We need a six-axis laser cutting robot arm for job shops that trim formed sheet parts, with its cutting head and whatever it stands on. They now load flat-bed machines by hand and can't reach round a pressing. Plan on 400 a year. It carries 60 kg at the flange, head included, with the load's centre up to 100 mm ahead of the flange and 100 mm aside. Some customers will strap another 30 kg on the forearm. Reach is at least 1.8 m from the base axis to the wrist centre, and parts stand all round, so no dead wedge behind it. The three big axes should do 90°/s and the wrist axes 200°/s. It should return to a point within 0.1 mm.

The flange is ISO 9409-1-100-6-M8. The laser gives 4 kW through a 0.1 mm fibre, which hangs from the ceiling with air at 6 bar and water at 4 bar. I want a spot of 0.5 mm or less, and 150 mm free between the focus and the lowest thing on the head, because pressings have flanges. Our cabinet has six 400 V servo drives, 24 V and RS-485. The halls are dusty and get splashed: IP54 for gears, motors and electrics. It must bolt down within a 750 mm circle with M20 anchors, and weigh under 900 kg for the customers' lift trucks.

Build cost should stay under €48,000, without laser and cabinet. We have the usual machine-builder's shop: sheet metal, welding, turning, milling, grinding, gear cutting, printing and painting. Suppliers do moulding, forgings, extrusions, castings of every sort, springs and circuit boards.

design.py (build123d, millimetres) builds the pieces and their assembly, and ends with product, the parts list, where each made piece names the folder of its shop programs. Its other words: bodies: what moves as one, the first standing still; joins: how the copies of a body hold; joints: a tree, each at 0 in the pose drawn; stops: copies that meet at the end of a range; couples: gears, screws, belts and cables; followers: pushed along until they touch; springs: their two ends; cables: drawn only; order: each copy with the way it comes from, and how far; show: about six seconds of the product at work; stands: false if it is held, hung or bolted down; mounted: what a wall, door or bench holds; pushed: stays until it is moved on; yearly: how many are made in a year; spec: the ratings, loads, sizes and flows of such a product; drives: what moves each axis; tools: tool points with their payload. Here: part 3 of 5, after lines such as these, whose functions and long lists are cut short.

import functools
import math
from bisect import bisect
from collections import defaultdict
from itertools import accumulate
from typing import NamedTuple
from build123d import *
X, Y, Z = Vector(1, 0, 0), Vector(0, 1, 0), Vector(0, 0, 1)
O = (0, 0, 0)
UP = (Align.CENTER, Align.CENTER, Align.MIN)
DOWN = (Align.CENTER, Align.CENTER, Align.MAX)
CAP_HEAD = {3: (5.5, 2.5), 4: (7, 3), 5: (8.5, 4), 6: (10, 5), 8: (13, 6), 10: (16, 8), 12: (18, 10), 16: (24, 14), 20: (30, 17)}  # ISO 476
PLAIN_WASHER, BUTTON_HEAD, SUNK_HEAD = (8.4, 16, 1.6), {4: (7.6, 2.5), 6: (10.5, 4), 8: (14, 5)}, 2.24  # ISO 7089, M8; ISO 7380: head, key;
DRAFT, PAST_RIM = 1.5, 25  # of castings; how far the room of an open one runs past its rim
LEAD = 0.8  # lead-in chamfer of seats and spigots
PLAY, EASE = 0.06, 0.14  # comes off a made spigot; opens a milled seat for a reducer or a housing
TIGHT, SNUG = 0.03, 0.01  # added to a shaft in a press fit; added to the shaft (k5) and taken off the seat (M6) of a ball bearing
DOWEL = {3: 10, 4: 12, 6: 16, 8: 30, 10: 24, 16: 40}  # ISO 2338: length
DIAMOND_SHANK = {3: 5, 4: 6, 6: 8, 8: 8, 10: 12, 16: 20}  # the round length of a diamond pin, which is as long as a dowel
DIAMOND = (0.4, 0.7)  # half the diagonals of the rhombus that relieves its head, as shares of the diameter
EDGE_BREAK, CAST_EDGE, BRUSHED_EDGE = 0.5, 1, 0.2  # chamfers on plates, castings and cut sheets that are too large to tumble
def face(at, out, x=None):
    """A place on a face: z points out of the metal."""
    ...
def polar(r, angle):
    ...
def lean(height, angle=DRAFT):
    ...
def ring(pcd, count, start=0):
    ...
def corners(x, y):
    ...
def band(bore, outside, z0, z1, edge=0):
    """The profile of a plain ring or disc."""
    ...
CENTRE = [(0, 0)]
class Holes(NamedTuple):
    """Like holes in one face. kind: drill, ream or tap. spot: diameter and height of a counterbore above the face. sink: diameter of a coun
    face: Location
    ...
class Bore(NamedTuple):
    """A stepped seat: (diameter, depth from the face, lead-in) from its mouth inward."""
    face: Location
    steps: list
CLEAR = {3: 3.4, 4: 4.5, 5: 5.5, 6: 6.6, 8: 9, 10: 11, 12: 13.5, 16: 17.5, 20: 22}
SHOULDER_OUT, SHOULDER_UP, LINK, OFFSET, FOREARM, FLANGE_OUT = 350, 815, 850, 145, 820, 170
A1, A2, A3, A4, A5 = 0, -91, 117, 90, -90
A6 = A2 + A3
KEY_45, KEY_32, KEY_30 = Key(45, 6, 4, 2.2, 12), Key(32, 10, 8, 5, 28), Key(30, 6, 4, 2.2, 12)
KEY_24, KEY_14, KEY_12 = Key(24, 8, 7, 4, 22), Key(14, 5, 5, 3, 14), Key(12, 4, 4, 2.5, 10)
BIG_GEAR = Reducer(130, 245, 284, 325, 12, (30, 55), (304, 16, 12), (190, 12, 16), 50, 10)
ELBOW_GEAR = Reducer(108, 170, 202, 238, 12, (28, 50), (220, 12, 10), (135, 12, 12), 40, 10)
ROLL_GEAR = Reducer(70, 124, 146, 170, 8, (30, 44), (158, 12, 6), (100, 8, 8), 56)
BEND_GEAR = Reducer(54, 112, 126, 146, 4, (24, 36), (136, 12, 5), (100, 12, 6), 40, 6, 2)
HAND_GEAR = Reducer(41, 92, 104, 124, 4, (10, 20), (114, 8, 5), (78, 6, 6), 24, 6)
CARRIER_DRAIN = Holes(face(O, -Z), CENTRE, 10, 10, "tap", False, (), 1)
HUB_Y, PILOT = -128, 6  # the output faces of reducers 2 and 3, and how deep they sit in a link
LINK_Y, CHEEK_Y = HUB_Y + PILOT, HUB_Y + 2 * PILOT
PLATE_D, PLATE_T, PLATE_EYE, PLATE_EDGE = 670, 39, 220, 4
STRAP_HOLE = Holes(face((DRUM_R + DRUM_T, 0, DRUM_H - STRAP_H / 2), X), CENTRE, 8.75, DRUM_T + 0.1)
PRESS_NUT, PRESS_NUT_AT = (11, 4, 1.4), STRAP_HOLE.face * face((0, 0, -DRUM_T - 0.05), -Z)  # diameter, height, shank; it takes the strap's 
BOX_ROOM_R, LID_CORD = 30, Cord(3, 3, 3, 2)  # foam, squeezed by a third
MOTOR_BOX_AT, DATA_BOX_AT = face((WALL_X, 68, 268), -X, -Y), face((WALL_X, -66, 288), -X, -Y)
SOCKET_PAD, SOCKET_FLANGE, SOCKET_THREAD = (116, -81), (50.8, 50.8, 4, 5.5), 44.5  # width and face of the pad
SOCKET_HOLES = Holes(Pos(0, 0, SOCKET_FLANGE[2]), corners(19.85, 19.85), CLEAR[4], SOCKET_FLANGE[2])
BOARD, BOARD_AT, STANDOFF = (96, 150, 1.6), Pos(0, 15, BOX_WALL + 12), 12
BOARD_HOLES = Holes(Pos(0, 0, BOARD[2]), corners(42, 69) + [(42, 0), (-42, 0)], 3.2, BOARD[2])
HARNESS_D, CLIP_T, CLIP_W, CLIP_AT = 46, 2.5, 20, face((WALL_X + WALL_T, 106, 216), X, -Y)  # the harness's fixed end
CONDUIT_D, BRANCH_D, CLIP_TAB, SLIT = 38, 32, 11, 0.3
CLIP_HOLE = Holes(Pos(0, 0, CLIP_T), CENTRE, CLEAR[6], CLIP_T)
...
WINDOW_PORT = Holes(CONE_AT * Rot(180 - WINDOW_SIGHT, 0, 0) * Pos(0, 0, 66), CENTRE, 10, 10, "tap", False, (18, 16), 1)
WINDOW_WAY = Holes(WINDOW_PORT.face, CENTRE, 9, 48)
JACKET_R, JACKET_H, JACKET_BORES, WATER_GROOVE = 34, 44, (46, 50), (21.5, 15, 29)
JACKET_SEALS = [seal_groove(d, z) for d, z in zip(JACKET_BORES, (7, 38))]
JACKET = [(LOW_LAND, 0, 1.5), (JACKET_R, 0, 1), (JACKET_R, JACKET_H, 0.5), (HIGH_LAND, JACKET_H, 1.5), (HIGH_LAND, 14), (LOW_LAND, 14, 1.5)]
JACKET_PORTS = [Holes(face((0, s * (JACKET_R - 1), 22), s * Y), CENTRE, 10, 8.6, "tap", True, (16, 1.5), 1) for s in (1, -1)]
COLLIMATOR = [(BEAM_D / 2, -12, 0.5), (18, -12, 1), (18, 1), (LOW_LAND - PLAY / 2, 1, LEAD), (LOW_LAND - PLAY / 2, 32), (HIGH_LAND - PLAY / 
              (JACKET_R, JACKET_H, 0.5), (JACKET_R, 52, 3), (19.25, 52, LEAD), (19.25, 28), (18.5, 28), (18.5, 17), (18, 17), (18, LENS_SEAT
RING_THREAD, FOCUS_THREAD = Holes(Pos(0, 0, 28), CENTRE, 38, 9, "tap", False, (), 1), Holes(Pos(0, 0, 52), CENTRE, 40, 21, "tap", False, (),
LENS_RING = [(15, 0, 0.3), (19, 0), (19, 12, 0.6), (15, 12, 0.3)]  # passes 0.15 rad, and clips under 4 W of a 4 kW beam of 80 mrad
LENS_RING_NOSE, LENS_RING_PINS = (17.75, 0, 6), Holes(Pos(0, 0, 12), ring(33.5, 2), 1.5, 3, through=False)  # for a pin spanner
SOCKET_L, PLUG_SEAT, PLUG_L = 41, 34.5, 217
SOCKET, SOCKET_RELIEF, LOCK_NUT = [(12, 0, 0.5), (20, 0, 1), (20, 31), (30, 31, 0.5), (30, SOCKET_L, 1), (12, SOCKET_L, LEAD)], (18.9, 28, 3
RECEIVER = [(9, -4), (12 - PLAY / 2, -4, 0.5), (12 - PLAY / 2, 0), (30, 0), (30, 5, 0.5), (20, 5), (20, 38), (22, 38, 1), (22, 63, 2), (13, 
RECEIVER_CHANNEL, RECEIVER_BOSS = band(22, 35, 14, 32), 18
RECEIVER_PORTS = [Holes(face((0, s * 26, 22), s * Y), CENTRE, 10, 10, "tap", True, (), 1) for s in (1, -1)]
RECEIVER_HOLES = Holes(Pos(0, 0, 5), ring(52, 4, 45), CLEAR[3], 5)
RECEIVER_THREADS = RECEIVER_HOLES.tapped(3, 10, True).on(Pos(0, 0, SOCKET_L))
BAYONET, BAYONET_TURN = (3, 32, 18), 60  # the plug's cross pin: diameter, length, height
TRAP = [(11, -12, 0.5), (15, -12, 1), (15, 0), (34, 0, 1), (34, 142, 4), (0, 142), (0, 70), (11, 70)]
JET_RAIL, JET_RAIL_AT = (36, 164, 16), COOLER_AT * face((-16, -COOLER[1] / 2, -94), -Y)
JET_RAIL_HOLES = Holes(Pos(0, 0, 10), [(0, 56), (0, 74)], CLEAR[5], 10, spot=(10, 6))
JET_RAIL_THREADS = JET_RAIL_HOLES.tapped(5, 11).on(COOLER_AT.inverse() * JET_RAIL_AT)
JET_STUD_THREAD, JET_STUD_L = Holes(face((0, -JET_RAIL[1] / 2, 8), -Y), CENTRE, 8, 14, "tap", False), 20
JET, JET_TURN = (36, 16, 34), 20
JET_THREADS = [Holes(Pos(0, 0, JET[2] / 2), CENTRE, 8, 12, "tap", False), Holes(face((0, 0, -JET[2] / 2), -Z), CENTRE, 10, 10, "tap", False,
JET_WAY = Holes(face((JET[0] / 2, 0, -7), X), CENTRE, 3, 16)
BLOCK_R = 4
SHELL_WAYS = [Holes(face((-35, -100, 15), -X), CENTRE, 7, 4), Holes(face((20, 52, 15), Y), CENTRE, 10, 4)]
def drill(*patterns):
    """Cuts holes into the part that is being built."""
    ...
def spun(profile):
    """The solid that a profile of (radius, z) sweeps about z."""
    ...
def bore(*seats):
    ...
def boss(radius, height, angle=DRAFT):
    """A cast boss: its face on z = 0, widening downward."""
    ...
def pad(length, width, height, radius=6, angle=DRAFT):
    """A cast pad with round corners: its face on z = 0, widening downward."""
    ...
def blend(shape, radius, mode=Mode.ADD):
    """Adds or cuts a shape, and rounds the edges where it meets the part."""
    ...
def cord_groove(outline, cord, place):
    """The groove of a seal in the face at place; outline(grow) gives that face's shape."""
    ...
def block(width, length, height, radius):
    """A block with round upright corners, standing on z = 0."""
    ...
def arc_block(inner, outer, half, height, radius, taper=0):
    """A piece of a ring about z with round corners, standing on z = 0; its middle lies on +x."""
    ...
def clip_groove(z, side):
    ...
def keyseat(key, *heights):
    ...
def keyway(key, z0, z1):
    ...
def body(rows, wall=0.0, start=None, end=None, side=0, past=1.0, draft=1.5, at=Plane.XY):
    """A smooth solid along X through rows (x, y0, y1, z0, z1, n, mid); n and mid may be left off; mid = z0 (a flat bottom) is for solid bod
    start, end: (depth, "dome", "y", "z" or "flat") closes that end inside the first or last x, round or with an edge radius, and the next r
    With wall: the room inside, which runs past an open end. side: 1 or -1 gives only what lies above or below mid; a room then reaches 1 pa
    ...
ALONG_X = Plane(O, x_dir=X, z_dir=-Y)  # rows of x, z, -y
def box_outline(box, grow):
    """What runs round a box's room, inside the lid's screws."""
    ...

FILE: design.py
# ---------------------------------------------------------------- forearm

def arm_body(wall=0):
    return body([(x, z0, z1, -y1, -y0, n, 0) for x, z0, z1, y0, y1, n in ARM_ROWS], wall, at=ALONG_X)


def between(x0, x1):
    return Solid.make_box(x1 - x0, 1000, 1000, Plane((x0, -500, -500)))


@functools.cache
def arm_skin():
    """As cast, with stock on both ends."""
    with BuildPart() as part:
        add(arm_body())
        blend(face(O, Y) * spun([(0, CHEEK_Y), (ELBOW_R, CHEEK_Y), (ELBOW_R + 3, 0), (ELBOW_R - 4, ELBOW_LEFT, 6), (0, ELBOW_LEFT)]), 12)
        with BuildSketch(Plane.XZ) as horn:
            Polygon((-95, -90), (HORN[0] - HORN[2], HORN[1] - HORN[2]), (HORN[0] + HORN[2], HORN[1] - HORN[2]), (45, -110), align=None)
            fillet(horn.vertices(), 12)
        extrude(amount=-HORN[3], both=True, taper=3)
        for x, z in ARM_PADS:
            blend(Pos(x, 0, z) * pad(26, 70, 26, 12, 12), 6)
        with Locations(*(holes.face for holes in ARM_WAYS)):
            add(boss(37, 70, 5))
        add(ARM_CLAMP_AT * pad(CLAMP[0] + 6, CLAMP[1] + 4, 50, 8, 6))
        with Locations(*ELBOW_STOP.blocks):
            add(pad(*ELBOW_STOP.block, 3))
        add(NOTCHES[2].face * Pos(-12, 0) * pad(44, 56, -CHEEK_Y, 8))
    return part.part


@functools.cache
def arm_room():
    """Belt room and shaft tunnel, joined through the bulkhead."""
    with BuildPart() as part:
        add(arm_body(ARM_WALL))
        add(between(ARM_BACK + 20, ARM_FRONT - 60), mode=Mode.INTERSECT)
        add(between(BULKHEAD_X, BULKHEAD_X + BULKHEAD_T), mode=Mode.SUBTRACT)
        add(face(O, Y) * spun([(0, -200), (ELBOW_R - 7, -200), (ELBOW_R - 7, -44), (ELBOW_ROOM_R + ARM_WALL, -30), (ELBOW_ROOM_R + ARM_WALL, 200), (0, 200)]), mode=Mode.SUBTRACT)
        with Locations(*ELBOW_STOP.blocks):
            add(pad(*ELBOW_STOP.block[:2], 44), mode=Mode.SUBTRACT)
        add(face((0, 0, OFFSET), X) * spun(band(0, 52, BULKHEAD_X - 10, BULKHEAD_X + 30)))
        add(face((0, 0, OFFSET), X) * spun(band(0, ARM_THROAT, ARM_FRONT - 70, ARM_FRONT + 10)))
        with BuildSketch(Plane(MOTOR_PLATE_AT * Pos(*MOTOR_PLATE_MID, 60))):
            RectangleRounded(*ARM_WINDOW)
        extrude(amount=-85)
    return part.part


def elbow_room():
    """The recess of motor 3 and the rough opening of its reducer's seat."""
    seat_y, rough = HUB_Y + ELBOW_GEAR.flange_z[1] + SEAT_T, ELBOW_GEAR.body / 2 - 4
    return face(O, Y) * spun([(0, -130), (rough, -130), (rough, seat_y), (ELBOW_ROOM_R, seat_y), (ELBOW_ROOM_R, 180), (0, 180)])


def make_forearm():
    with BuildPart() as part:
        add(arm_skin())
        add(between(ARM_BACK, ARM_FRONT), mode=Mode.INTERSECT)
        chamfer(part.faces().sort_by(Axis.X)[0].edges(), CAST_EDGE)
        add(arm_room(), mode=Mode.SUBTRACT)
        add(elbow_room(), mode=Mode.SUBTRACT)
        bore(ARM_SEAT, BULKHEAD_SEAT, ARM_MOUTH, PULLEY_RELIEF)
        drill(ARM_THREADS, ARM_BACK_THREADS, ARM_BACK_PINS, ARM_FRONT_THREADS, ARM_FRONT_PIN, ARM_CLAMP_THREADS, RETAINER_THREADS, TIE_HOLES, SIGHT_HOLE, *ELBOW_STOP.threads, *PAD_THREADS, *ARM_WAYS, *GLAND_THREADS)
        drill(NOTCHES[2])
    return part.part


def make_guard_tube():
    return turned(band(*GUARD[:2], -GUARD[2] / 2, GUARD[2] / 2))


# ---------------------------------------------------------------- wrist castings

@functools.cache
def neck_skin(stock=0):
    half = EYE_HALF + stock
    with BuildPart() as part:
        add(body([(x, -high, high, -wide, wide, n, 0) for x, wide, high, n in NECK_ROWS], at=ALONG_X))
        add(face(O, Y) * spun([(0, -half), (EYE_R - lean(stock), -half), (EYE_R + lean(EYE_HALF), 0), (EYE_R - lean(stock), half), (0, half)]))
        with BuildSketch(Plane.XZ):
            with Locations((NECK_BACK, NECK_EAR[1] / 4 - NECK_EAR[0])):
                RectangleRounded(2 * NECK_EAR[2], 1.5 * NECK_EAR[1], 3)
        extrude(amount=NECK_EAR[1] / 2, both=True, taper=DRAFT)
    return part.part


def neck_tunnel():
    return face(O, -X) * spun(band(0, NECK_TUNNEL, 0, -NECK_BACK - NECK_SEAT.steps[-1][1] + 1))


def neck_groove():
    """Cores out the flange from behind"""
    return face((NECK_BACK, 0, 0), X) * spun([(67, -10), (86, -10), (84, 36, 4), (68, 36, 4)])


def make_wrist_neck():
    with BuildPart() as part:
        add(neck_skin())
        add(between(NECK_BACK, 100), mode=Mode.INTERSECT)
        add([neck_tunnel(), neck_groove()], mode=Mode.SUBTRACT)
        bore(NECK_SEAT, EYE_BORE, EYE_SEAT)
        drill(NECK_THREADS, EYE_THREADS, EYE_PINS, CARTRIDGE_THREADS, TRUNNION_THREADS, GAUGE_THREADS[3], *NECK_PLUGS)
    return part.part


def drop(grow=0):
    """The drop-shaped outline of the swing body."""
    slope = math.degrees(math.acos((DROP_R - DROP_TIP_R) / DROP_TIP_X))
    (ax, ay), (bx, by) = polar(DROP_R + grow, slope), polar(DROP_TIP_R + grow, slope)
    with BuildSketch() as sketch:
        with BuildLine():
            ThreePointArc((ax, ay), (-DROP_R - grow, 0), (ax, -ay))
            Line((ax, -ay), (DROP_TIP_X + bx, -by))
            ThreePointArc((DROP_TIP_X + bx, -by), (DROP_TIP_X + DROP_TIP_R + grow, 0), (DROP_TIP_X + bx, by))
            Line((DROP_TIP_X + bx, by), (ax, ay))
        make_face()
    return sketch.sketch


def swing_slot():
    """The gap between the cheeks, behind the bridge."""
    edge = [(BRIDGE[0][0], 150), *BRIDGE]
    with BuildPart() as part:
        with BuildSketch(Plane.XZ):
            Polygon((-150, 150), (-150, -150), *((x, -z) for x, z in edge), *edge[::-1], align=None)
        extrude(amount=SLOT_HALF, both=True)
    return part.part


def swing_skin(stock=0):
    with BuildPart() as part:
        extrude(Plane.XZ * drop(lean(SWING_HALF)), SWING_HALF + stock, both=True, taper=DRAFT)
        add(face(O, X, Z) * spun(NOSE[:-2] + [(r, x + stock) for r, x in NOSE[-2:]]))
    return part.part

def make_swing_body():
    with BuildPart() as part:
        add(swing_skin())
        add(swing_slot(), mode=Mode.SUBTRACT)
        bore(CHEEK_SEAT, CHEEK_BEARING, CHEEK_SLEEVE, NOSE_SEAT)
        drill(CHEEK_THREADS, NOSE_THREADS, SLEEVE_SEAT_THREADS, *SWING_PINS, *SWING_THREADS, *NOSE_PLUGS, *NOSE_WAYS, *BRIDGE_THREADS)
    return part.part


def cover_casting(stock=0):
    with BuildPart() as part:
        extrude(Plane.XY.offset(-stock) * drop(lean(stock)), COVER_H + stock, taper=DRAFT)
        fillet(part.edges().group_by(Axis.Z)[-1], 12)
        add(cover_room(), mode=Mode.SUBTRACT)
    return part.part


def cover_room():
    with BuildPart() as part:
        extrude(Plane.XY.offset(-PAST_RIM) * drop(lean(PAST_RIM) - COVER_RIM), COVER_ROOM + PAST_RIM, taper=DRAFT)
        fillet(part.edges().group_by(Axis.Z)[-1], 8)
    return part.part


def reducer_cover_casting(stock=0):
    with BuildPart() as part:
        add(cover_casting(stock))
        add(GAUGES[4] * face((0, 0, -1), -Z) * boss(10, 4, 4))
        add(Pos(COVER_EAR[0] - 12, 0, COVER_EAR[2]) * pad(COVER_EAR[1] + 24, COVER_EAR[1], COVER_EAR[2] + stock, 9))
    return part.part


def gear_cover_casting(stock=0):
    with BuildPart() as part:
        add(cover_casting(stock))
        add(STUD_SEAT.face * Pos(0, 0, 1.5) * boss(15, 16, 4))
    return part.part


def make_reducer_cover():
    with BuildPart() as part:
        add(reducer_cover_casting())
        cord_groove(drop, COVER_CORD, face(O, -Z))
        drill(COVER_HOLES, COVER_PINS, *GAUGE_THREADS[4:])
    return part.part


def make_gear_cover():
    with BuildPart() as part:
        add(gear_cover_casting())
        cord_groove(drop, COVER_CORD, face(O, -Z))
        drill(COVER_HOLES, COVER_PINS, STUD_SEAT, *COVER_PLUGS)
    return part.part


# ---------------------------------------------------------------- stops, hood and board

def groove(radius, z0, z1):
    add(spun(band(2 * radius, 2 * radius + 12, z0, z1)), mode=Mode.SUBTRACT)


def recess(radius, z0, z1):
    add(spun(band(0, 2 * radius, z0, z1)), mode=Mode.SUBTRACT)


def turned(profile, *patterns, relief=None):
    with BuildPart() as part:
        add(spun(profile))
        if relief:
            groove(*relief)
        drill(*patterns)
    return part.part


def make_stop_rail():
    """A curved channel, open toward the column that it hangs under."""
    with BuildPart() as part:
        add(arc_block(*RAIL))
        add([arc_block(*RAIL_SLOT), Pos(0, 0, RAIL_SLOT[3]) * arc_block(*RAIL_TRACK)], mode=Mode.SUBTRACT)
        drill(RAIL_HOLES, RAIL_PINS)
    return part.part


def make_stop_slider():
    with BuildPart() as part:
        add(arc_block(*SLIDER))
        add(Pos(0, 0, -SLIDER_NOSE[3]) * arc_block(*SLIDER_NOSE))
    return part.part


def make_gauge_cartridge():
    """It is set with a stud driver and thread locker"""
    return turned(GAUGE, relief=GAUGE_NOSE)


def make_gauge_pin():
    return turned(GAUGE_PIN, relief=PIN_GROOVE)


def make_gauge_spring():
    return turned(band(*GAUGE_SPRING[:2], 0, GAUGE_SPRING[2]))


def make_harness_hood():
    """Covers the harness where it rises from the drum; open below and toward the column."""
    deep, wide, high = HOOD
    with BuildPart() as part:
        Box(deep, wide, high, align=UP)
        fillet(part.edges().filter_by(Axis.Z).group_by(Axis.X)[-1], 22)
        fillet(part.edges().group_by(Axis.Z)[-1], 3)
        with BuildSketch():
            with Locations((-deep / 2, 0)):
                RectangleRounded(2 * (deep - HOOD_WALL), wide - 2 * HOOD_WALL, 22 - HOOD_WALL)
        extrude(amount=high - HOOD_WALL, mode=Mode.SUBTRACT)
        with BuildSketch():
            for x, y in HOOD_HOLES.spots:
                with Locations((x - 12, y - math.copysign(2, y))):
                    RectangleRounded(10 - x, 24, 2, align=(Align.MIN, Align.CENTER))
        extrude(amount=HOOD_HOLES.depth)
        add(HOOD_NOTCH_AT * block(*HOOD_NOTCH), mode=Mode.SUBTRACT)
        drill(HOOD_HOLES)
    return part.part


def make_resolver_board():
    with BuildPart() as part:
        Box(*BOARD, align=UP)
        drill(BOARD_HOLES)
    return part.part


# ---------------------------------------------------------------- drive train

def motor_flange_profile(gear):
    """Spigot for the reducer, seat for the shaft seal, recess for the motor."""
    t, spigot, seal = FLANGE_T[gear], (gear.carrier + 1 - PLAY) / 2, gear.hub / 2 + SEAL_WALL
    recess, rim = MOTOR_OF[gear].spigot / 2, gear.body / 2 - 2
    return [(seal - 5, -FLANGE_SPIGOT, 0.5), (spigot, -FLANGE_SPIGOT, 1), (spigot, 0), (rim, 0, 0.5), (rim, t, 0.5), (recess, t, LEAD), (recess, t - 5),
            (seal, t - 5, LEAD), (seal, t - 7 - SEAL_W), (seal - 5, t - 7 - SEAL_W)]


def motor_flange(gear):
    return turned(motor_flange_profile(gear), FLANGE_HOLES[gear], FLANGE_THREADS[gear], FLANGE_PLUGS[gear], *FLANGE_OILWAYS[gear], relief=FLANGE_GROOVE[gear])


def make_main_motor_flange():
    return motor_flange(BIG_GEAR)


def make_elbow_motor_flange():
    return motor_flange(ELBOW_GEAR)


def make_motor_plate():
    with BuildPart() as part:
        with BuildSketch():
            with Locations(MOTOR_PLATE_MID):
                RectangleRounded(*MOTOR_PLATE[:2], MOTOR_PLATE_R)
        extrude(amount=MOTOR_PLATE[2])
        chamfer(part.faces().filter_by(Axis.Z).edges(), EDGE_BREAK)
        for middle in SLIDE_MIDDLES:
            with BuildSketch(Plane(middle)):
                for spots, width in SLIDE_SLOTS:
                    with Locations(*spots):
                        SlotCenterToCenter(SLACKEN + TIGHTEN, width)
            extrude(amount=MOTOR_PLATE[2], mode=Mode.SUBTRACT)
            add(middle * block(*SLIDE_RECESS), mode=Mode.SUBTRACT)
        add(BELT_WINDOW_AT * block(*BELT_WINDOW), mode=Mode.SUBTRACT)
        bore(MOTOR_PLATE_SEAT)
        drill(MOTOR_PLATE_HOLES, MOTOR_PLATE_MOUTHS, MOTOR_PLATE_PINS, MOTOR_PLATE_THREADS, BELT_COVER_THREADS, EARTH_THREADS[4], *SLIDE_KEEPERS)
    return part.part


def make_slide_plate():
    with BuildPart() as part:
        add(block(*SLIDE_PLATE))
        Hole(SLIDE_EYE / 2)
        drill(SLIDE_THREADS)
    return part.part


def make_belt_cover():
    """It is bedded in silicone, as are the motor plate and its motors"""
    with BuildPart() as part:
        add(block(*BELT_COVER))
        drill(BELT_COVER_HOLES)
    return part.part


def keyed_shaft(profile, keys, clips=()):
    with BuildPart() as part:
        add(spun(profile))
        for key, z in keys:
            keyseat(key, z)
        for clip in clips:
            groove(*clip_groove(*clip))
    return part.part


def make_roll_shaft():
    return keyed_shaft(SHAFT_4, SHAFT_KEYS[4])


def make_bend_shaft():
    with BuildPart() as part:
        add(keyed_shaft(SHAFT_5, SHAFT_KEYS[5]))
        groove(*BEND_RUN_OUT)
        shaft_splines(BEND_SPLINES, BEND_END)
    return part.part


def make_flange_shaft():
    with BuildPart() as part:
        add(spun(SHAFT_6))
        recess(*FLANGE_RECESS)
        hub_splines(FLANGE_SPLINES, FLANGE_END)
        drill(SHAFT_PIN)
    return part.part


def make_bend_pinion_shaft():
    with BuildPart() as part:
        add(keyed_shaft(BEND_PINION, [PINION_KEYS[5]]))
        recess(*BEND_RECESS)
        hub_splines(BEND_SPLINES, BEND_END)
    return part.part


def make_flange_pinion_shaft():
    with BuildPart() as part:
        add(keyed_shaft(FLANGE_PINION, [PINION_KEYS[6]], PINION_CLIPS))
        groove(*FLANGE_RUN_OUT)
        shaft_splines(FLANGE_SPLINES, FLANGE_END)
    return part.part


def make_cross_shaft():
    return keyed_shaft(CROSS_SHAFT, [(KEY_12, z) for z in CROSS_KEYS], CROSS_CLIPS)


def pulley(profile, teeth_at, key, *patterns, chip_room=None):
    with BuildPart() as part:
        add(spun(profile))
        with BuildSketch(Plane.XY.offset(teeth_at)):
            with PolarLocations(PULLEY_R, PULLEY_TEETH):
                SlotOverall(2 * GROOVE_DEEP, GROOVE_W)
        extrude(amount=PULLEY_W, mode=Mode.SUBTRACT)
        if chip_room:
            recess(*chip_room)
        keyway(key, chip_room[2] if chip_room else 0, max(corner[1] for corner in profile))
        drill(*patterns)
    return part.part


def make_roll_motor_pulley():
    return pulley(MOTOR_PULLEYS[4], BELT_Z[4], KEY_14, PULLEY_LOCK)


def make_bend_motor_pulley():
    return pulley(MOTOR_PULLEYS[5], BELT_Z[5], KEY_14, PULLEY_LOCK)


def make_roll_shaft_pulley():
    return pulley(SHAFT_PULLEYS[4], BELT_Z[4], KEY_45, ROLL_PULLEY_LOCK, BEND_LOCK_WAY, chip_room=ROLL_RECESS)


def make_bend_shaft_pulley():
    return pulley(SHAFT_PULLEYS[5], BELT_Z[5], KEY_30, BEND_PULLEY_LOCK)


def make_shaft_coupling():
    with BuildPart() as part:
        add(spun(COUPLING))
        keyway(KEY_14, 0, COUPLING[2][1])
        drill(COUPLING_PIN, COUPLING_LOCK)
    return part.part


def tooth_flank(module, teeth, radius, backlash, pressure=20):
    """Half the angle that an involute tooth spans at this radius."""
    pitch = module * teeth / 2
    base = pitch * math.cos(math.radians(pressure))
    unrolled = lambda r: math.tan(a := math.acos(min(base / r, 1))) - a
    return math.degrees((math.pi * module / 2 - backlash) / (2 * pitch) + unrolled(pitch) - unrolled(radius))


def tooth_gaps(module, teeth, backlash, pressure, z, width):
    """Cuts the gaps between hobbed teeth, of which one lies on +x."""
    radii = [module * (teeth / 2 - 1.25 + 0.48 * k) for k in range(6)]
    flank = [polar(r, 180 / teeth - tooth_flank(module, teeth, r, backlash, pressure)) for r in radii]
    with BuildSketch(mode=Mode.PRIVATE) as gap:
        with BuildLine():
            left, right = Spline(*flank), Spline(*((x, -y) for x, y in flank))
            Line(left @ 0, right @ 0)
            ThreePointArc(left @ 1, (radii[-1], 0), right @ 1)
        make_face()
    extrude([Pos(0, 0, z) * Rot(0, 0, (k + 0.5) * 360 / teeth) * gap.face() for k in range(teeth)], width, dir=Z, mode=Mode.SUBTRACT)


def spur_teeth(z):
    tooth_gaps(SPUR_MODULE, SPUR_TEETH, BACKLASH, 20, z, SPUR_W)


def shaft_splines(splines, z):
    tooth_gaps(splines.module, splines.teeth, SPLINE_PLAY, SPLINE_ANGLE, z, splines.length)


def splined_hole(splines):
    """The corners of the broach."""
    flank = [(r, tooth_flank(splines.module, splines.teeth, r, -SPLINE_PLAY / 2, SPLINE_ANGLE)) for r in (splines.bore + 0.36 * splines.module * k - 0.05 for k in range(5))]
    return [polar(r, 360 * k / splines.teeth + s * half) for k in range(splines.teeth) for s in (-1, 1) for r, half in flank[::-s]]


def hub_splines(splines, z):
    extrude(Plane.XY.offset(z) * Face(Wire.make_polygon(splined_hole(splines))), splines.length, dir=Z, mode=Mode.SUBTRACT)


def make_spur_gear():
    with BuildPart() as part:
        add(spun(SPUR))
        spur_teeth(SPUR_HUB)
        keyway(KEY_12, 0, SPUR_HUB + SPUR_W)
    return part.part


def make_idler_gear():
    with BuildPart() as part:
        add(spun(IDLER))
        spur_teeth(0)
        recess(*IDLER_GROOVE)
    return part.part


def make_idler_stud():
    return turned(IDLER_STUD, relief=clip_groove(*STUD_CLIP))


def make_wrist_housing():
    with BuildPart() as part:
        add(spun(WRIST_HOUSING))
        drill(HOUSING_HOLES, HOUSING_PIN, HOUSING_THREADS)
        drill(NOTCHES[3])
    return part.part


def make_bearing_cartridge():
    return turned(CARTRIDGE, CARTRIDGE_HOLES, relief=CARTRIDGE_SEAL)


def make_trunnion():
    return turned(TRUNNION, TRUNNION_HOLES, relief=TRUNNION_SEAL)


def make_bevel_sleeve():
    return turned(BEVEL_SLEEVE, BEVEL_SLEEVE_HOLES, relief=SLEEVE_SEAL)


def make_tool_flange():
    with BuildPart() as part:
        add(spun(TOOL_FLANGE))
        drill(TOOL_FLANGE_HOLES, TOOL_FLANGE_PIN, TOOL_THREADS, TOOL_PIN)
        drill(NOTCHES[5])
    return part.part


# ---------------------------------------------------------------- laser head

def make_adapter_flange():
    return turned(ADAPTER, TOOL_HOLES, ADAPTER_PIN, ADAPTER_THREADS)


def make_head_bracket():
    with BuildPart() as part:
        with BuildSketch() as outline:
            Polygon(*BRACKET, align=None)
            fillet(outline.vertices(), 10)
        extrude(amount=BRACKET_T)
        bore(BRACKET_SEAT)
        drill(BRACKET_HOLES, BRACKET_PIN, BRACKET_PINS, OPTIC_HOLES, SHELL_THREADS, SENSOR_THREADS)
    return part.part


def make_optic_housing():
    with BuildPart() as part:
        Box(*OPTIC)
        fillet(part.edges().filter_by(Axis.Y), BLOCK_R)
        bore(OPTIC_SEAT, BARREL_SEAT)
        drill(OPTIC_THREADS, OPTIC_PINS, OPTIC_PIN, HOLDER_THREADS, BARREL_THREADS, OPTIC_EYE, EYE_WAY, *OPTIC_SIDE)
    return part.part


def make_eye_cap():
    return turned(EYE_CAP, EYE_CAP_PINS, relief=RELIEFS[20])


def make_cooler_block():
    with BuildPart() as part:
        Box(*COOLER)
        fillet(part.edges().filter_by(Axis.X), BLOCK_R)
        drill(COOLER_WAY, COOLER_HOLES, COOLER_THREADS, JET_RAIL_THREADS, WATER_WAY, *WATER_PORTS)
    return part.part


def make_mirror_block():
    with BuildPart() as part:
        Box(*TURRET)
        fillet(part.edges().filter_by(Axis.Z), BLOCK_R)
        bore(TURRET_SEAT)
        drill(TURRET_HOLES, TURRET_PIN, HOLDER_THREADS, *TURRET_WAYS, *TURRET_THREADS)
    return part.part


def make_mirror_holder():
    with BuildPart() as part:
        add(spun(HOLDER))
        with Locations((0, 0, HOLDER_FLAT)):
            Box(40, 60, 60, align=(Align.MIN, Align.CENTER, Align.MAX), mode=Mode.SUBTRACT)
        Box(2 * MIRROR[0], 60, MIRROR_SLOT, mode=Mode.SUBTRACT)
        drill(HOLDER_HOLES, HOLDER_PIN, HOLDER_WAY, KEEPER_THREADS)
    return part.part


def make_collimator_tube():
    with BuildPart() as part:
        add(spun(COLLIMATOR))
        for each in (RELIEFS[36], WATER_GROOVE, *JACKET_SEALS):
            groove(*each)
        drill(RING_THREAD, FOCUS_THREAD)
    return part.part

def make_water_jacket():
    return turned(JACKET, *JACKET_PORTS)


def make_lens_ring():
    return turned(LENS_RING, LENS_RING_PINS, relief=LENS_RING_NOSE)


def make_fibre_socket():
    return turned(SOCKET, RECEIVER_THREADS, relief=SOCKET_RELIEF)


def make_beam_trap():
    return turned(TRAP, relief=RELIEFS[30])


def make_lens_barrel():
    with BuildPart() as part:
        add(spun(BARREL))
        add(CONE_AT * spun(band(2 * WINDOW_CORD_R - WINDOW_CORD.width, 2 * WINDOW_CORD_R + WINDOW_CORD.width, -WINDOW_CORD.deep, 0)), mode=Mode.SUBTRACT)
        drill(BARREL_HOLES, CONE_THREADS, WINDOW_PORT, WINDOW_WAY)
    return part.part


def make_focus_spacer():
    return turned(FOCUS_SPACER)


def make_window_holder():
    with BuildPart() as part:
        add(spun(CONE))
        add(DRAWER_SLOT_AT * block(*DRAWER_SLOT), mode=Mode.SUBTRACT)
        drill(CONE_HOLES, DRAWER_JACKS)
    return part.part


def make_window_drawer():
    with BuildPart() as part:
        add(Pos(0, DRAWER_MID) * block(*DRAWER))
        bore(DRAWER_SEAT)
        drill(DRAWER_DIMPLES)
    return part.part


def make_sensor_cover():
    with BuildPart() as part:
        with BuildSketch() as outline:
            Polygon(*SHELL, align=None)
            fillet(outline.vertices(), 10)
        extrude(amount=SHELL_DEPTH)
        fillet(part.edges().group_by(Axis.Z)[-1], 4)
        with BuildSketch():
            offset(outline.sketch, -SHELL_WALL)
            with Locations(*SHELL_HOLES.spots):
                Circle(10, mode=Mode.SUBTRACT)
        extrude(amount=SHELL_DEPTH - SHELL_WALL, mode=Mode.SUBTRACT)
        drill(SHELL_HOLES, *SHELL_WAYS)
    return part.part


def make_jet_rail():
    with BuildPart() as part:
        with BuildSketch():
            RectangleRounded(*JET_RAIL[:2], BLOCK_R)
        extrude(amount=JET_RAIL[2])
        drill(JET_RAIL_HOLES, JET_STUD_THREAD)
    return part.part


def make_gas_jet():
    with BuildPart() as part:
        Box(*JET)
        fillet(part.edges().filter_by(Axis.Y), 2)
        drill(JET_WAY, *JET_THREADS)
    return part.part


# ---------------------------------------------------------------- bought parts

def hex_socket(across_flats, z, depth):
    extrude(Plane.XY.offset(z) * Face(Wire.make_polygon(ring(across_flats / math.cos(math.pi / 6), 6))), depth, dir=-Z, mode=Mode.SUBTRACT)


def make_screw(d, length):
    head, key = CAP_HEAD[d]
    with BuildPart() as part:
        add(spun([(0, -length), (d / 2, -length), (d / 2, 0), (head / 2, 0), (head / 2, d), (0, d)]))
        hex_socket(key, d, d / 2)
    return part.part


def make_button_screw(d, length):
    (head, key), height = BUTTON_HEAD[d], 0.55 * d
    with BuildPart() as part:
        with BuildSketch(Plane.XZ):
            with BuildLine():
                shank = Polyline((0.6 * key, height), (0, height), (0, -length), (d / 2, -length), (d / 2, 0), (head / 2, 0), (head / 2, 0.1 * d))
                RadiusArc(shank @ 0, shank @ 1, 0.7 * head)
            make_face()
        revolve(axis=Axis.Z)
        hex_socket(key, height, 0.35 * d)
    return part.part


def make_sunk_screw(d, length):
    rim = SUNK_HEAD * d / 2
    with BuildPart() as part:
        add(spun([(0, -length), (d / 2, -length), (d / 2, d / 2 - rim), (rim, 0), (0, 0)]))
        hex_socket(BUTTON_HEAD[d][1], 0, 0.35 * d)
    return part.part


def make_set_screw(d, length):
    """Set screws go in with thread locker, and plugs with sealant"""
    with BuildPart() as part:
        Cylinder(d / 2, length, align=DOWN)
        hex_socket(d / 2, 0, d / 2)
    return part.part


def make_ring(bore_d, outside, height):
    return turned(band(bore_d, outside, 0, height))


def make_diamond_pin(d):
    """Its shank (r6) is a press fit; its head (f6) is relieved along x, so that it bears on two lands only."""
    along, across = (share * d for share in DIAMOND)
    with BuildPart() as part:
        Cylinder(d / 2 + SNUG, DIAMOND_SHANK[d], align=UP)
        with BuildSketch(Plane.XY.offset(DIAMOND_SHANK[d])):
            Circle(d / 2 - SNUG)
            Polygon((along, 0), (0, across), (-along, 0), (0, -across), align=None, mode=Mode.INTERSECT)
        extrude(amount=DOWEL[d] - DIAMOND_SHANK[d])
    return part.part


def make_circlip(bore_d, outside, thick, gap=2):
    """Without its eyes."""
    with BuildPart() as part:
        add(make_ring(bore_d, outside, thick))
        Box(outside, gap, thick, align=(Align.MIN, Align.CENTER, Align.MIN), mode=Mode.SUBTRACT)
    return part.part


def make_lock_nut():
    radius, height = LOCK_NUT
    with BuildPart() as part:
        add(spun([(FOCUS_THREAD.d / 2, 0), (radius, 0, 0.5), (radius, height, 2.5), (FOCUS_THREAD.d / 2, height)]))
        with PolarLocations(radius, 4):
            Box(5, 6, height, align=UP, mode=Mode.SUBTRACT)
    return part.part


def make_gauge_cap():
    return turned([(5, -6), (6.5, -6), (6.5, 2, 1), (0, 2), (0, 0.5), (4, 0.5), (4, 0), (5, 0)])


def make_o_ring(bore_d, cord):
    with BuildPart() as part:
        Torus((bore_d + cord) / 2, cord / 2)
    return part.part


def make_cord(outline, cord):
    """An endless round seal, as it lies in its groove under z = 0."""
    path = (Pos(0, 0, cord.d / 2 - cord.deep) * outline(-cord.inset)).wire()
    with BuildPart() as part:
        with BuildSketch(Plane(path @ 0, x_dir=Z, z_dir=path % 0)):
            Circle(cord.d / 2)
        sweep(path=path)
    return part.part


def make_lid_seal(box):
    return make_cord(functools.partial(box_outline, box), LID_CORD)


def make_key(key):
    with BuildPart() as part:
        with BuildSketch(Plane.YZ):
            SlotOverall(key.length, key.w, rotation=90)
        extrude(amount=key.h)
    return part.part


def make_lip_seal(shaft, outside, width):
    """As fitted; free, its rim is 0.3 larger and its lip 1 smaller."""
    r, rim = shaft / 2, outside / 2
    return turned([(r, 0), (r + 1.5, 0), (r + 3, width - 2), (rim - 2, width - 2), (rim - 2, 0), (rim, 0, 0.5), (rim, width), (r + 1.5, width), (r, 1.5)])


def ball_row(bore_d, outside, width, gap=0):
    r, depth = bore_d / 2, (outside - bore_d) / 2
    return [(r + 0.68 * depth, 0.25 * width - gap), (r + 0.8 * depth + gap, 0.4 * width), (r + 0.8 * depth + gap, 0.6 * width), (r + 0.68 * depth, 0.75 * width + gap)]


def make_inner_ring(bore_d, outside, width):
    land = bore_d / 2 + 0.16 * (outside - bore_d)
    return turned([(bore_d / 2, 0), (land, 0), (land, 0.25 * width), *ball_row(bore_d, outside, width), (land, 0.75 * width), (land, width), (bore_d / 2, width)])


def make_outer_ring(bore_d, outside, width):
    track = ball_row(bore_d, outside, width, 0.04)
    return turned([(track[0][0], 0), (outside / 2, 0), (outside / 2, width), (track[0][0], width), *track[::-1]])


# Servomotors. Along the body, as shares of its length: winding, rear bearing, brake, cap, resolver
WINDING, REAR_BEARING, BRAKE, CAP_AT, RESOLVER = (0.14, 0.54), 0.58, (0.65, 0.76), 0.78, (0.82, 0.92)
MOTOR_BEARING_W, CAP_LESS, PLUG_OUT, SOCKET_IN, FITTING_H = 10, 3, 46, 18, 16
RECEPTACLE = (21, 28, 28)
RECEPTACLE_THREAD = Holes(face((14, 0, RECEPTACLE[2] / 2), X), CENTRE, 23, 12, "tap", True, (), 1)


def motor_receptacles(m, swivel):
    """Where the angled receptacles stand: power and brake on the housing, the resolver's on the cap."""
    return [face((0, (m.square - less) / 2, z * m.length), Y) * Rot(0, 0, swivel) for z, less in ((0.68, 0), (0.88, CAP_LESS))]


def make_motor_receptacle():
    with BuildPart() as part:
        with Locations((RECEPTACLE_THREAD.face.position.X, 0)):
            Box(*RECEPTACLE, align=(Align.MAX, Align.CENTER, Align.MIN))
        fillet(part.edges().filter_by(Axis.X).group_by(Axis.Z)[-1], 12)
        drill(RECEPTACLE_THREAD)
    return part.part


def motor_outline(m, less=0):
    """A square whose corners are fluted for the fixing screws."""
    flute = m.pcd / math.sqrt(8) - CAP_HEAD[m.screw][0] / 2 - 1.5
    with BuildSketch() as sketch:
        Rectangle(m.square - less, m.square - less)
        with Locations(*corners(flute + 30, flute + 30)):
            RectangleRounded(60, 60, m.screw * 0.8, mode=Mode.SUBTRACT)
    return sketch.sketch


def make_motor_housing(m):
    shaft, room, length = m.key.d / 2 + 2, m.stator / 2, m.length
    with BuildPart() as part:
        with BuildSketch():
            Rectangle(m.square, m.square)
            Circle(m.pcd / 2 + 1.3 * m.screw, mode=Mode.INTERSECT)
        extrude(amount=m.flange)
        extrude(motor_outline(m), CAP_AT * length)
        Cylinder(m.spigot / 2 - 0.02, 3.5, align=DOWN)
        add(spun([(0, -4), (shaft + 1, -4), (shaft + 1, 4), (shaft + 10, 4), (shaft + 10, 14), (room, 14), (room, REAR_BEARING * length), (shaft + 10, REAR_BEARING * length),
                  (shaft + 10, BRAKE[0] * length), (room, BRAKE[0] * length), (room, length), (0, length)]), mode=Mode.SUBTRACT)
        drill(m.holes)
    return part.part


def make_motor_cap(m):
    with BuildPart() as part:
        extrude(Plane.XY.offset(CAP_AT * m.length) * motor_outline(m, CAP_LESS), (1 - CAP_AT) * m.length)
        chamfer(part.edges().group_by(Axis.Z)[-1], m.square / 30)
        add(spun(band(0, 0.25 * m.square, m.length - 1, m.length + 2)))
        add(spun(band(0, 0.5 * m.square, 0, 0.96 * m.length)), mode=Mode.SUBTRACT)
    return part.part


def make_motor_rotor(m):
    """Its shaft's end (h6) is a sliding fit in a pinion, pulley or coupling."""
    r, drum, back = m.key.d / 2, m.rotor / 2, REAR_BEARING * m.length - 0.05
    z0, z1, end = (share * m.length for share in (*WINDING, RESOLVER[1]))
    with BuildPart() as part:
        add(keyed_shaft([(0, -m.shaft), (r - SNUG / 2, -m.shaft, 0.8), (r - SNUG / 2, -6), (r + 2, -6), (r + 2, 14.05), (r + 5, 14.05), (r + 5, z0), (drum, z0), (drum, z1), (r + 5, z1),
                         (r + 5, back), (r + 2, back), (r + 2, end), (0, end)], [(m.key, m.key_at)]))
        if m.centre:
            drill(m.shaft_thread)
    return part.part


def make_motor_stator(m):
    return turned(band(m.rotor + 1.6, m.stator, *(share * m.length for share in WINDING)))


def make_motor_brake(m):
    return turned(band(m.key.d + 4.6, m.stator, *(share * m.length for share in BRAKE)))


def make_motor_resolver(m):
    return turned(band(m.key.d + 4.6, 0.5 * m.square, *(share * m.length for share in RESOLVER)))


def make_motor_bearing(m):
    return make_ring(m.key.d + 4.08, m.key.d + 24, MOTOR_BEARING_W)


# Main reducers. Along the unit, as shares of its length: main bearings, the room of the discs, the planets
MAIN_BEARINGS, MAIN_BEARING_W, DISC_ROOM, PLANETS, LOBES, THROW = (0.2, 0.66), 0.12, (0.34, 0.64), (0.82, 0.9), 39, 1.5


def rear_threads(gear):
    return FLANGE_HOLES[gear].tapped(FLANGE_SCREW[gear], 17).on(Pos(0, 0, gear.length))


def carrier_threads(gear):
    return gear.link_holes(1).tapped(gear.carrier_ring[2], round(1.7 * gear.carrier_ring[2]))


def cranks(gear):
    return ring(0.5 * gear.carrier, 3)


def main_bearing_band(gear, share, gap=0):
    return band(gear.carrier - 12 - 2 * gap, gear.carrier + 18, share * gear.length - gap, (share + MAIN_BEARING_W) * gear.length + gap)


def reducer_shell(gear):
    r, rim, (z0, z1), inside = gear.body / 2 - 0.02, gear.flange / 2, gear.flange_z, (gear.carrier + 1) / 2
    return spun([(inside, gear.proud), (r, gear.proud), (r, z0), (rim, z0), (rim, z1), (r, z1), (r, gear.length, 1), (inside, gear.length)])


def make_pin_ring(gear):
    with BuildPart() as part:
        add(reducer_shell(gear))
        for share in MAIN_BEARINGS:
            add(spun(main_bearing_band(gear, share)), mode=Mode.SUBTRACT)
        add(spun(band(0, gear.carrier + 20, gear.proud, gear.proud + SEAL_W)), mode=Mode.SUBTRACT)
        with BuildSketch(Plane.XY.offset(DISC_ROOM[0] * gear.length + 1)):
            with PolarLocations((gear.carrier + 1) / 2, LOBES + 1):
                Circle(gear.carrier / 70)
        extrude(amount=(DISC_ROOM[1] - DISC_ROOM[0]) * gear.length - 2)
        drill(gear.case_holes(), rear_threads(gear))
    return part.part


def make_carrier(gear):
    z0, z1 = (share * gear.length for share in DISC_ROOM)
    with BuildPart() as part:
        add(spun([(0, 0), (gear.carrier / 2 - 0.02, 0, 1), (gear.carrier / 2 - 0.02, z0), (0, z0)]))
        add(spun(band(gear.hub, gear.carrier, z1, 0.81 * gear.length)))
        with Locations((0, 0, z0)), PolarLocations(0.3 * gear.carrier, 3, 60):
            Cylinder(0.09 * gear.carrier, z1 - z0, align=UP)
        for share in MAIN_BEARINGS:
            add(spun(main_bearing_band(gear, share, 0.04)), mode=Mode.SUBTRACT)
        drill(Holes(Pos(0, 0, gear.length), cranks(gear), 0.1 * gear.carrier, 0.8 * gear.length), carrier_threads(gear), gear.pin_hole(-Z))
        if gear is BIG_GEAR:
            drill(CARRIER_DRAIN, Holes(CARRIER_DRAIN.face, CENTRE, 6, z0))
    return part.part


def disc_height(gear):
    return (DISC_ROOM[1] - DISC_ROOM[0]) * gear.length / 2


def make_cycloid_discs(gear):
    """The matched pair, thrown to opposite sides."""
    mean = (gear.carrier + 1) / 2 - gear.carrier / 70 - 2 * THROW - 0.3  # lobes clear of the pins
    with BuildPart() as part:
        for k, side in enumerate((1, -1)):
            with BuildSketch(Plane((side * THROW, 0, DISC_ROOM[0] * gear.length + k * disc_height(gear)))):
                with BuildLine():
                    Spline(*(polar(mean + THROW * (-1) ** n, 180 * n / LOBES) for n in range(2 * LOBES)), periodic=True)
                make_face()
                Circle(gear.hub / 2, mode=Mode.SUBTRACT)
                with Locations(*cranks(gear)):
                    Circle(0.08 * gear.carrier, mode=Mode.SUBTRACT)
                with PolarLocations(0.3 * gear.carrier, 3, 60):
                    Circle(0.09 * gear.carrier + 2 * THROW, mode=Mode.SUBTRACT)
            extrude(amount=disc_height(gear))
    return part.part


def make_crank(gear):
    """A crankshaft with its two eccentrics and its planet."""
    with BuildPart() as part:
        add(spun(band(0, 0.1 * gear.carrier, 0.2 * gear.length, PLANETS[0] * gear.length)))
        add(spun(band(0, 0.5 * gear.carrier - 0.6 * gear.hub - 0.4, *(share * gear.length for share in PLANETS))))
        for k, side in enumerate((1, -1)):
            with Locations((side * THROW, 0, DISC_ROOM[0] * gear.length + k * disc_height(gear))):
                Cylinder(0.08 * gear.carrier, disc_height(gear), align=UP)
    return part.part


def draw_hole(gear):
    """For the screw that draws a sun pinion against the shoulder of its motor's shaft"""
    return Holes(face((0, 0, PLANETS[0] * gear.length), -Z), CENTRE, CLEAR[MOTOR_OF[gear].shaft_thread.d], FLANGE_T[gear])


def make_sun_pinion(gear):
    m, top = MOTOR_OF[gear], gear.length + FLANGE_T[gear]
    z0, neck, floor = PLANETS[0] * gear.length, gear.length - FLANGE_SPIGOT, top - m.shaft - 1
    with BuildPart() as part:
        add(spun([(0, z0), (0.3 * gear.hub, z0), (0.3 * gear.hub, neck), (gear.hub / 2 - SEAL_LEAD[0], neck), (gear.hub / 2, neck + SEAL_LEAD[1]), (gear.hub / 2, top - 6, 0.8),
                  (m.key.d / 2, top - 6, 0.5), (m.key.d / 2, floor), (0, floor)]))
        keyway(m.key, floor, top)
        drill(draw_hole(gear))
    return part.part


# Wrist reducers: case, carrier with the ridge of its crossed rollers, and input shaft

def roller_ridge(gear, gap=0):
    z, r = gear.length / 2, gear.carrier / 2
    return spun([(r - 1, z - 4 - gap), (r + 3 + gap, z), (r - 1, z + 4 + gap)])


def input_collar(gear, gap=0):
    return spun(band(0, gear.hub + 14 + 2 * gap, 0.45 * gear.length - gap, 0.75 * gear.length + gap))


def make_wrist_case(gear):
    with BuildPart() as part:
        add(reducer_shell(gear))
        add(roller_ridge(gear, 0.06), mode=Mode.SUBTRACT)
        if gear is HAND_GEAR:
            groove(*HAND_SEAL)
        drill(gear.case_holes())
    return part.part


def make_wrist_carrier(gear):
    with BuildPart() as part:
        add(spun(band(gear.hub + 0.08, gear.carrier - 0.04, 0, gear.length, 0.5)))
        add(roller_ridge(gear))
        add(input_collar(gear, 0.04), mode=Mode.SUBTRACT)
        if gear is BEND_GEAR:
            add(spun(band(76, EYE_D - 0.04, -7, 0)))
            groove(*BEND_SEAL)
            drill(NOTCHES[4])
        if gear is HAND_GEAR:
            Cylinder(30, 4, align=UP, mode=Mode.SUBTRACT)
        if gear.dowel:
            drill(gear.pin_hole(-Z))
        drill(carrier_threads(gear) if gear is HAND_GEAR else gear.through_holes())
    return part.part


def make_roll_input():
    with BuildPart() as part:
        add(spun(band(0, ROLL_GEAR.hub, 2, 100)))
        add(input_collar(ROLL_GEAR))
        bore(Bore(Pos(0, 0, 100), [(KEY_45.d, 26, LEAD), (36, 100, 0)]))
        keyway(KEY_45, 74, 100)
    return part.part


BEND_KEY_AT, HAND_KEY_AT = EYE_HALF - 51.5, HAND_GEAR.length + 7.5


def make_bend_input():
    with BuildPart() as part:
        add(spun([(0, -16), (15 + SNUG / 2, -16, 0.5), (15 + SNUG / 2, 1), (BEND_GEAR.hub / 2, 1), (BEND_GEAR.hub / 2, BEND_GEAR.length), (0, BEND_GEAR.length)]))
        add(input_collar(BEND_GEAR))
        keyseat(KEY_30, BEND_KEY_AT)
    return part.part


def make_hand_input():
    end, hub = HAND_GEAR.length + 1, PAIR_IN - SMALL_MITRE[2]
    with BuildPart() as part:
        add(spun([(0, 6), (HAND_GEAR.hub / 2, 6), (HAND_GEAR.hub / 2, end), (6 + SNUG / 2, end), (6 + SNUG / 2, end + hub + CLIP_EDGE, 0.5), (0, end + hub + CLIP_EDGE)]))
        add(input_collar(HAND_GEAR))
        keyseat(KEY_12, HAND_KEY_AT)
        groove(*clip_groove(end + hub, 1))
    return part.part


def make_mitre_gear(size, key, under=0):
    """A straight mitre gear with its apex at the origin and a tooth on +x; its bore is ground so much under size."""
    teeth, width, front, back, end, hub = size
    r = MITRE_MODULE * teeth / 2
    cone = r * math.sqrt(2)
    inner = 1 - width / cone
    heel = Plane((0, 0, 2 * r), x_dir=X - Z, z_dir=X + Z)
    flank = [polar(cone + h * MITRE_MODULE, tooth_flank(MITRE_MODULE, teeth * math.sqrt(2), cone + h * MITRE_MODULE, BACKLASH)) for h in (-1.4, -0.7, 0, 0.5, 1)]
    dedendum = 1.25 * MITRE_MODULE / math.sqrt(2)
    root = lambda share: (share * (r - dedendum), share * (r + dedendum))
    toe, rim = root(inner - 0.01), root(1.01)
    with BuildPart() as tooth:
        for share in (1, inner):
            with BuildSketch(Plane(heel.origin * share, x_dir=heel.x_dir, z_dir=heel.z_dir)):
                with BuildLine():
                    left = Spline(*((share * x, share * y) for x, y in flank))
                    right = Spline(*((share * x, -share * y) for x, y in flank))
                    Line(left @ 0, right @ 0)
                    Line(left @ 1, right @ 1)
                make_face()
        loft(ruled=True)
    with BuildPart() as part:
        add(spun([((key.d - under) / 2, front), (toe[0] - abs(front - toe[1]), front), toe, rim, (rim[0] + rim[1] - back, back),
                  (hub / 2 + 4, back), (hub / 2 + 4, end - 1), (hub / 2 + 0.5, end - 1), (hub / 2 + 0.5, end), ((key.d - under) / 2, end)]))
        with PolarLocations(0, teeth):
            add(tooth.part)
        keyway(key, 0, end)
    return part.part


def make_motor_plug():
    return turned([(0, -10), (11.5, -10), (11.5, 0), (13, 0), (13, 18), (11.5, 20), (11.5, 40), (8, PLUG_OUT), (0, PLUG_OUT)])


def make_data_socket():
    return turned([(0, -SOCKET_IN), (12.5, -SOCKET_IN), (12.5, 0), (19, 0), (19, 8), (17, 8), (17, 44, 2), (12, 44), (12, 30), (0, 30)])


def make_motor_socket():
    with BuildPart() as part:
        add(block(*SOCKET_FLANGE))
        add(spun([(0, -SOCKET_IN), (20.5, -SOCKET_IN, 1), (20.5, 0), (SOCKET_THREAD / 2, 0), (SOCKET_THREAD / 2, 23, 1), (18.5, 23), (18.5, 6), (0, 6)]))
        drill(SOCKET_HOLES)
    return part.part


def make_buffer(stop):
    """Polyurethane on a steel plate, as one piece."""
    length, height, width = stop.buffer
    with BuildPart() as part:
        add(block(length, width, height, 4))
        chamfer(part.edges().group_by(Axis.Z)[-1], 2)
        drill(stop.holes)
    return part.part


def make_wrist_buffer():
    """Polyurethane on a steel plate, as one piece."""
    with BuildPart() as part:
        add(block(*WRIST_BUFFER))
        add(SADDLE_AXIS * spun([(0, SADDLE[0][1]), *SADDLE, (0, SADDLE[-1][1])]), mode=Mode.SUBTRACT)
        drill(WRIST_BUFFER_HOLES, WRIST_BUFFER_WAY)
    return part.part


def make_conduit_gland():
    """Its halves hang together by a film hinge, and close round the conduit."""
    r, rim = CONDUIT_D / 2, 36
    with BuildPart() as part:
        add(spun([(r, 0), (rim, 0), (rim, GLAND_HOLES.depth, 1), (24, GLAND_HOLES.depth), (24, 18), (25.5, 18), (25.5, GLAND_H, 2), (r, GLAND_H)]))
        with Locations((FILM_HINGE, 0)):
            Box(2 * rim, SLIT, GLAND_H, align=UP, mode=Mode.SUBTRACT)
        drill(GLAND_HOLES)
    return part.part


def make_grommet(hole, length, leads=(), rim=3, height=2, over=1.1):
    """Rubber, a tenth of its wall or more over its hole, with a barb at its end; leads are (x, y, diameter)."""
    r = hole / 2 + min(hole / 32, over)
    profile = [(0, -length - 2), (hole / 2 - 0.3, -length - 2), (r + 0.3, -length), (r, -length), (r, 0), (r + rim, 0), (r + rim, height, rim / 3), (0, height)]
    return turned(profile, *(Holes(Pos(x, y, height), CENTRE, d, height + length + 2) for x, y, d in leads))


def make_slit_grommet(hole, length, leads, **sizes):
    """Slit from each lead to the rim, so that it goes round cables that have their plugs on."""
    with BuildPart() as part:
        add(make_grommet(hole, length, leads, **sizes))
        with Locations(*(Pos(x, y) * Rot(0, 0, math.degrees(math.atan2(y, x))) for x, y, _ in leads)):
            Box(hole, SLIT, 3 * length, align=(Align.MIN, Align.CENTER, Align.CENTER), mode=Mode.SUBTRACT)
    return part.part


def in_clip(d):
    return d / 2 + CLIP_TAB, 0, d / 2 + CLIP_T


def make_clip(d):
    """A lined band, as its screw has drawn it shut."""
    reach, _, middle = in_clip(d)
    with BuildPart() as part:
        with BuildSketch(Plane.XZ):
            with Locations((-9, 0)):
                Rectangle(reach + 9, CLIP_T, align=Align.MIN)
            with Locations((reach, middle)):
                Circle(middle)
                Circle(d / 2, mode=Mode.SUBTRACT)
        extrude(amount=CLIP_W / 2, both=True)
        drill(CLIP_HOLE)
    return part.part


def make_earth_lug():
    with BuildPart() as part:
        add(Pos(4, 0) * block(18, 10, LUG_HOLE.depth, 4.5))
        add(LUG_END * spun(band(0, 5.6, -14, 0)))
        drill(LUG_HOLE)
    return part.part


def make_conduit_clamp():
    """It opens on a film hinge, and its screws squeeze the grommet."""
    with BuildPart() as part:
        Box(*CLAMP, align=UP)
        fillet(part.edges().filter_by(Axis.Z), 6)
        with Locations((0, FILM_HINGE, CLAMP[2] / 2)):
            Box(CLAMP[0], CLAMP[1], CLAMP_SLIT, mode=Mode.SUBTRACT)
        drill(CLAMP_HOLES, Holes(face((CLAMP[0] / 2, 0, CLAMP[2] / 2), X), CENTRE, CONDUIT_D, CLAMP[0]))
    return part.part


def make_standoff():
    with BuildPart() as part:
        with BuildSketch():
            RegularPolygon(2.75, 6, major_radius=False)
        extrude(amount=STANDOFF)
        Cylinder(1.5, 5, align=DOWN)
        drill(STANDOFF_THREAD)
    return part.part


STANDOFF_THREAD = Holes(Pos(0, 0, STANDOFF), CENTRE, 3, 8, "tap")


def make_junction():
    with BuildPart() as part:
        add(JUNCTION_AT * block(*JUNCTION))
        with Locations(*JUNCTION_HOLES.spots):
            Cylinder(JUNCTION_LEG / 2, JUNCTION_AT.position.Z, align=UP)
        drill(JUNCTION_HOLES, *LOOM_SOCKETS)
    return part.part


def make_loom_plug(socket, tail):
    r, rim = socket.d / 2, (socket.d + LOOM_PLUG_RING) / 2
    return turned([(0, -10), (r, -10), (r, 0), (rim, 0), (rim, 16, 1), (r, 16), (r, LOOM_PLUG_L - 8), (tail / 2, LOOM_PLUG_L), (0, LOOM_PLUG_L)])


def make_press_nut():
    d, height, shank = PRESS_NUT
    return turned([(3, -shank), (STRAP_HOLE.d / 2, -shank), (STRAP_HOLE.d / 2, 0), (d / 2, 0), (d / 2, height, 0.5), (3, height)])


def make_earth_bar():
    with BuildPart() as part:
        Box(*EARTH_BAR, align=UP)
        drill(BAR_HOLES, BAR_TERMINALS)
    return part.part


def make_head_monitor():
    with BuildPart() as part:
        Box(*SENSOR, align=UP)
        fillet(part.edges().filter_by(Axis.Z), 4)
        drill(SENSOR_HOLES)
    return part.part


def make_jet_stud():
    """The jet is turned on it toward the beam, and stays there by thread locker"""
    return turned(band(0, 8, -JET_STUD_L, 0))


def make_toothed_belt():
    with BuildPart() as part:
        with BuildSketch():
            with Locations((BELT_SPAN / 2, 0)):
                SlotCenterToCenter(BELT_SPAN, 2 * PULLEY_R + 3.6)
                SlotCenterToCenter(BELT_SPAN, 2 * PULLEY_R, mode=Mode.SUBTRACT)
        extrude(amount=BELT_W)
    return part.part


def make_mirror():
    with BuildPart() as part:
        Box(*MIRROR)
    return part.part


def make_lens(lens):
    r = lens.d / 2 - 0.05
    with BuildPart() as part:
        with BuildSketch(Plane.XZ):
            with BuildLine():
                outline = Polyline((0, lens.rim + lens.crown), (0, 0), (r, 0), (r, lens.rim), (lens.d / 2 - 3, lens.rim))
                TangentArc(outline @ 0, outline @ 1, tangent=(1, 0))
            make_face()
        revolve(axis=Axis.Z)
    return part.part


def make_fibre_plug():
    with BuildPart() as part:
        add(spun([(0, 0), (13 - SNUG, 0, 1), (13 - SNUG, 29), (17, 29), (17, 71), (15, 73), (15, 191), (9, PLUG_L), (0, PLUG_L)]))
        with Locations(face((0, 0, BAYONET[2]), X)):
            Cylinder(BAYONET[0] / 2, BAYONET[1])
    return part.part


def make_fibre_receiver():
    wide, across, low = BAYONET[0] + 0.1, BAYONET[1] + 1, PLUG_SEAT + BAYONET[2] - (BAYONET[0] + 0.1) / 2
    with BuildPart() as part:
        add(spun(RECEIVER))
        for port in RECEIVER_PORTS:
            with Locations(port.face):
                Cylinder(RECEIVER_BOSS / 2, port.depth, align=DOWN)
        add(spun(RECEIVER_CHANNEL), mode=Mode.SUBTRACT)
        with Locations((0, 0, low)):
            Cylinder(across / 2, wide, align=UP, mode=Mode.SUBTRACT)
            Box(across, wide + 0.4, PLUG_SEAT, align=UP, mode=Mode.SUBTRACT)
        drill(RECEIVER_HOLES, *RECEIVER_PORTS)
    return part.part


def make_window_sensor():
    with BuildPart() as part:
        add(spun([(0, -WINDOW_SENSOR_NOSE), (4, -WINDOW_SENSOR_NOSE, 0.5), (4, -8), (5, -8), (5, 0), (7, 0), (7, 10), (0, 10)]))
        with BuildSketch():
            RegularPolygon(11 / 2, 6, major_radius=False)
        extrude(amount=WINDOW_SENSOR_H)
    return part.part


def make_hose_fitting():
    return turned([(3, -8), (5, -8), (5, 0), (7.5, 0), (7.5, FITTING_H, 1), (4, FITTING_H), (4, 4), (3, 4)])



BASE = Pos(0, 0, PLATE_T)
COLUMN = BASE * Rot(0, 0, A1)
LINK_ARM = COLUMN * Pos(SHOULDER_OUT, 0, SHOULDER_UP) * Rot(0, A2, 0)
ARM = LINK_ARM * Pos(LINK, 0, 0) * Rot(0, A3, 0)
WRIST = ARM * Pos(FOREARM, 0, OFFSET)
NECK = WRIST * Rot(A4, 0, 0)
SWING = NECK * Rot(0, A5, 0)
HAND = SWING * Rot(A6, 0, 0)
HEAD = HAND * HEAD_AT

# ---------------------------------------------------------------- every copy's place and body, in the order of assembly

PLACES, BODIES, JOINS, ORDER, JOINTS, COUPLES, MOTOR_PLACES, PLUGS, DRIVEN_BY = defaultdict(list), defaultdict(list, base=[]), [], [], [], [], {}, {}, {}

EARTHS = [(on, frame * holes.face) for (on, frame), holes in zip(
    (("base", BASE), ("base", BASE), ("column", COLUMN), ("link arm", LINK_ARM), ("forearm", ARM * MOTOR_PLATE_AT), ("column", COLUMN)), EARTH_THREADS)]
EARTHS += [("base", place) for place in BAR_TERMINALS.on(BASE * MOTOR_BOX_AT * BAR_AT).places]
ON_BAR = range(len(EARTH_THREADS), len(EARTHS))


def point(place, *at):
    return [round(v, 4) for v in (place * Pos(*(at or O))).position]


def way(place, local=Z):
    return [round(v, 6) for v in (place * Pos(local)).position - place.position]


def up(z):
    return Pos(0, 0, z)


def copy(piece, on, place):
    PLACES[piece].append(place)
    BODIES[on].append(f"{piece}-{len(PLACES[piece])}")
    return BODIES[on][-1]


def step(steps, copies, place, local=Z, travel=60):
    steps.append({"put": copies, "from": way(place, local), "travel": travel})


def put(steps, piece, on, places, local=Z, travel=60, press=None):
    """Places copies of one piece, which come from their own z or another of their directions."""
    places = places if isinstance(places, list) else [places]
    copies = [copy(piece, on, place) for place in places]
    step(steps, copies, places[0], local, travel)
    JOINS.extend([name, press, "press"] for name in copies if press)
    return copies[0]


def screws(steps, on, frame, holes, length, from_the_side=False):
    d = next(size for size, clear in CLEAR.items() if clear + 0.5 >= holes.d)
    if not from_the_side:
        return put(steps, f"Screw M{d}x{length}", on, holes.on(frame).places, travel=length + 10)
    for place, spot in zip(holes.on(frame).places, holes.spots):
        steps.append({"put": [copy(f"Screw M{d}x{length}", on, place)], "path": [way(place, (length + holes.spot[1] + 2) * Z), way(place, Vector(*spot))]})


def bench(name):
    ORDER.append({"group": name, "steps": []})
    return ORDER[-1]["steps"]


def hinge(name, on, place, moves=None, local=Z, **more):
    JOINTS.append({"name": name, "type": "hinge", "on": on, "moves": moves or name, "at": point(place), "axis": way(place, local), **more})
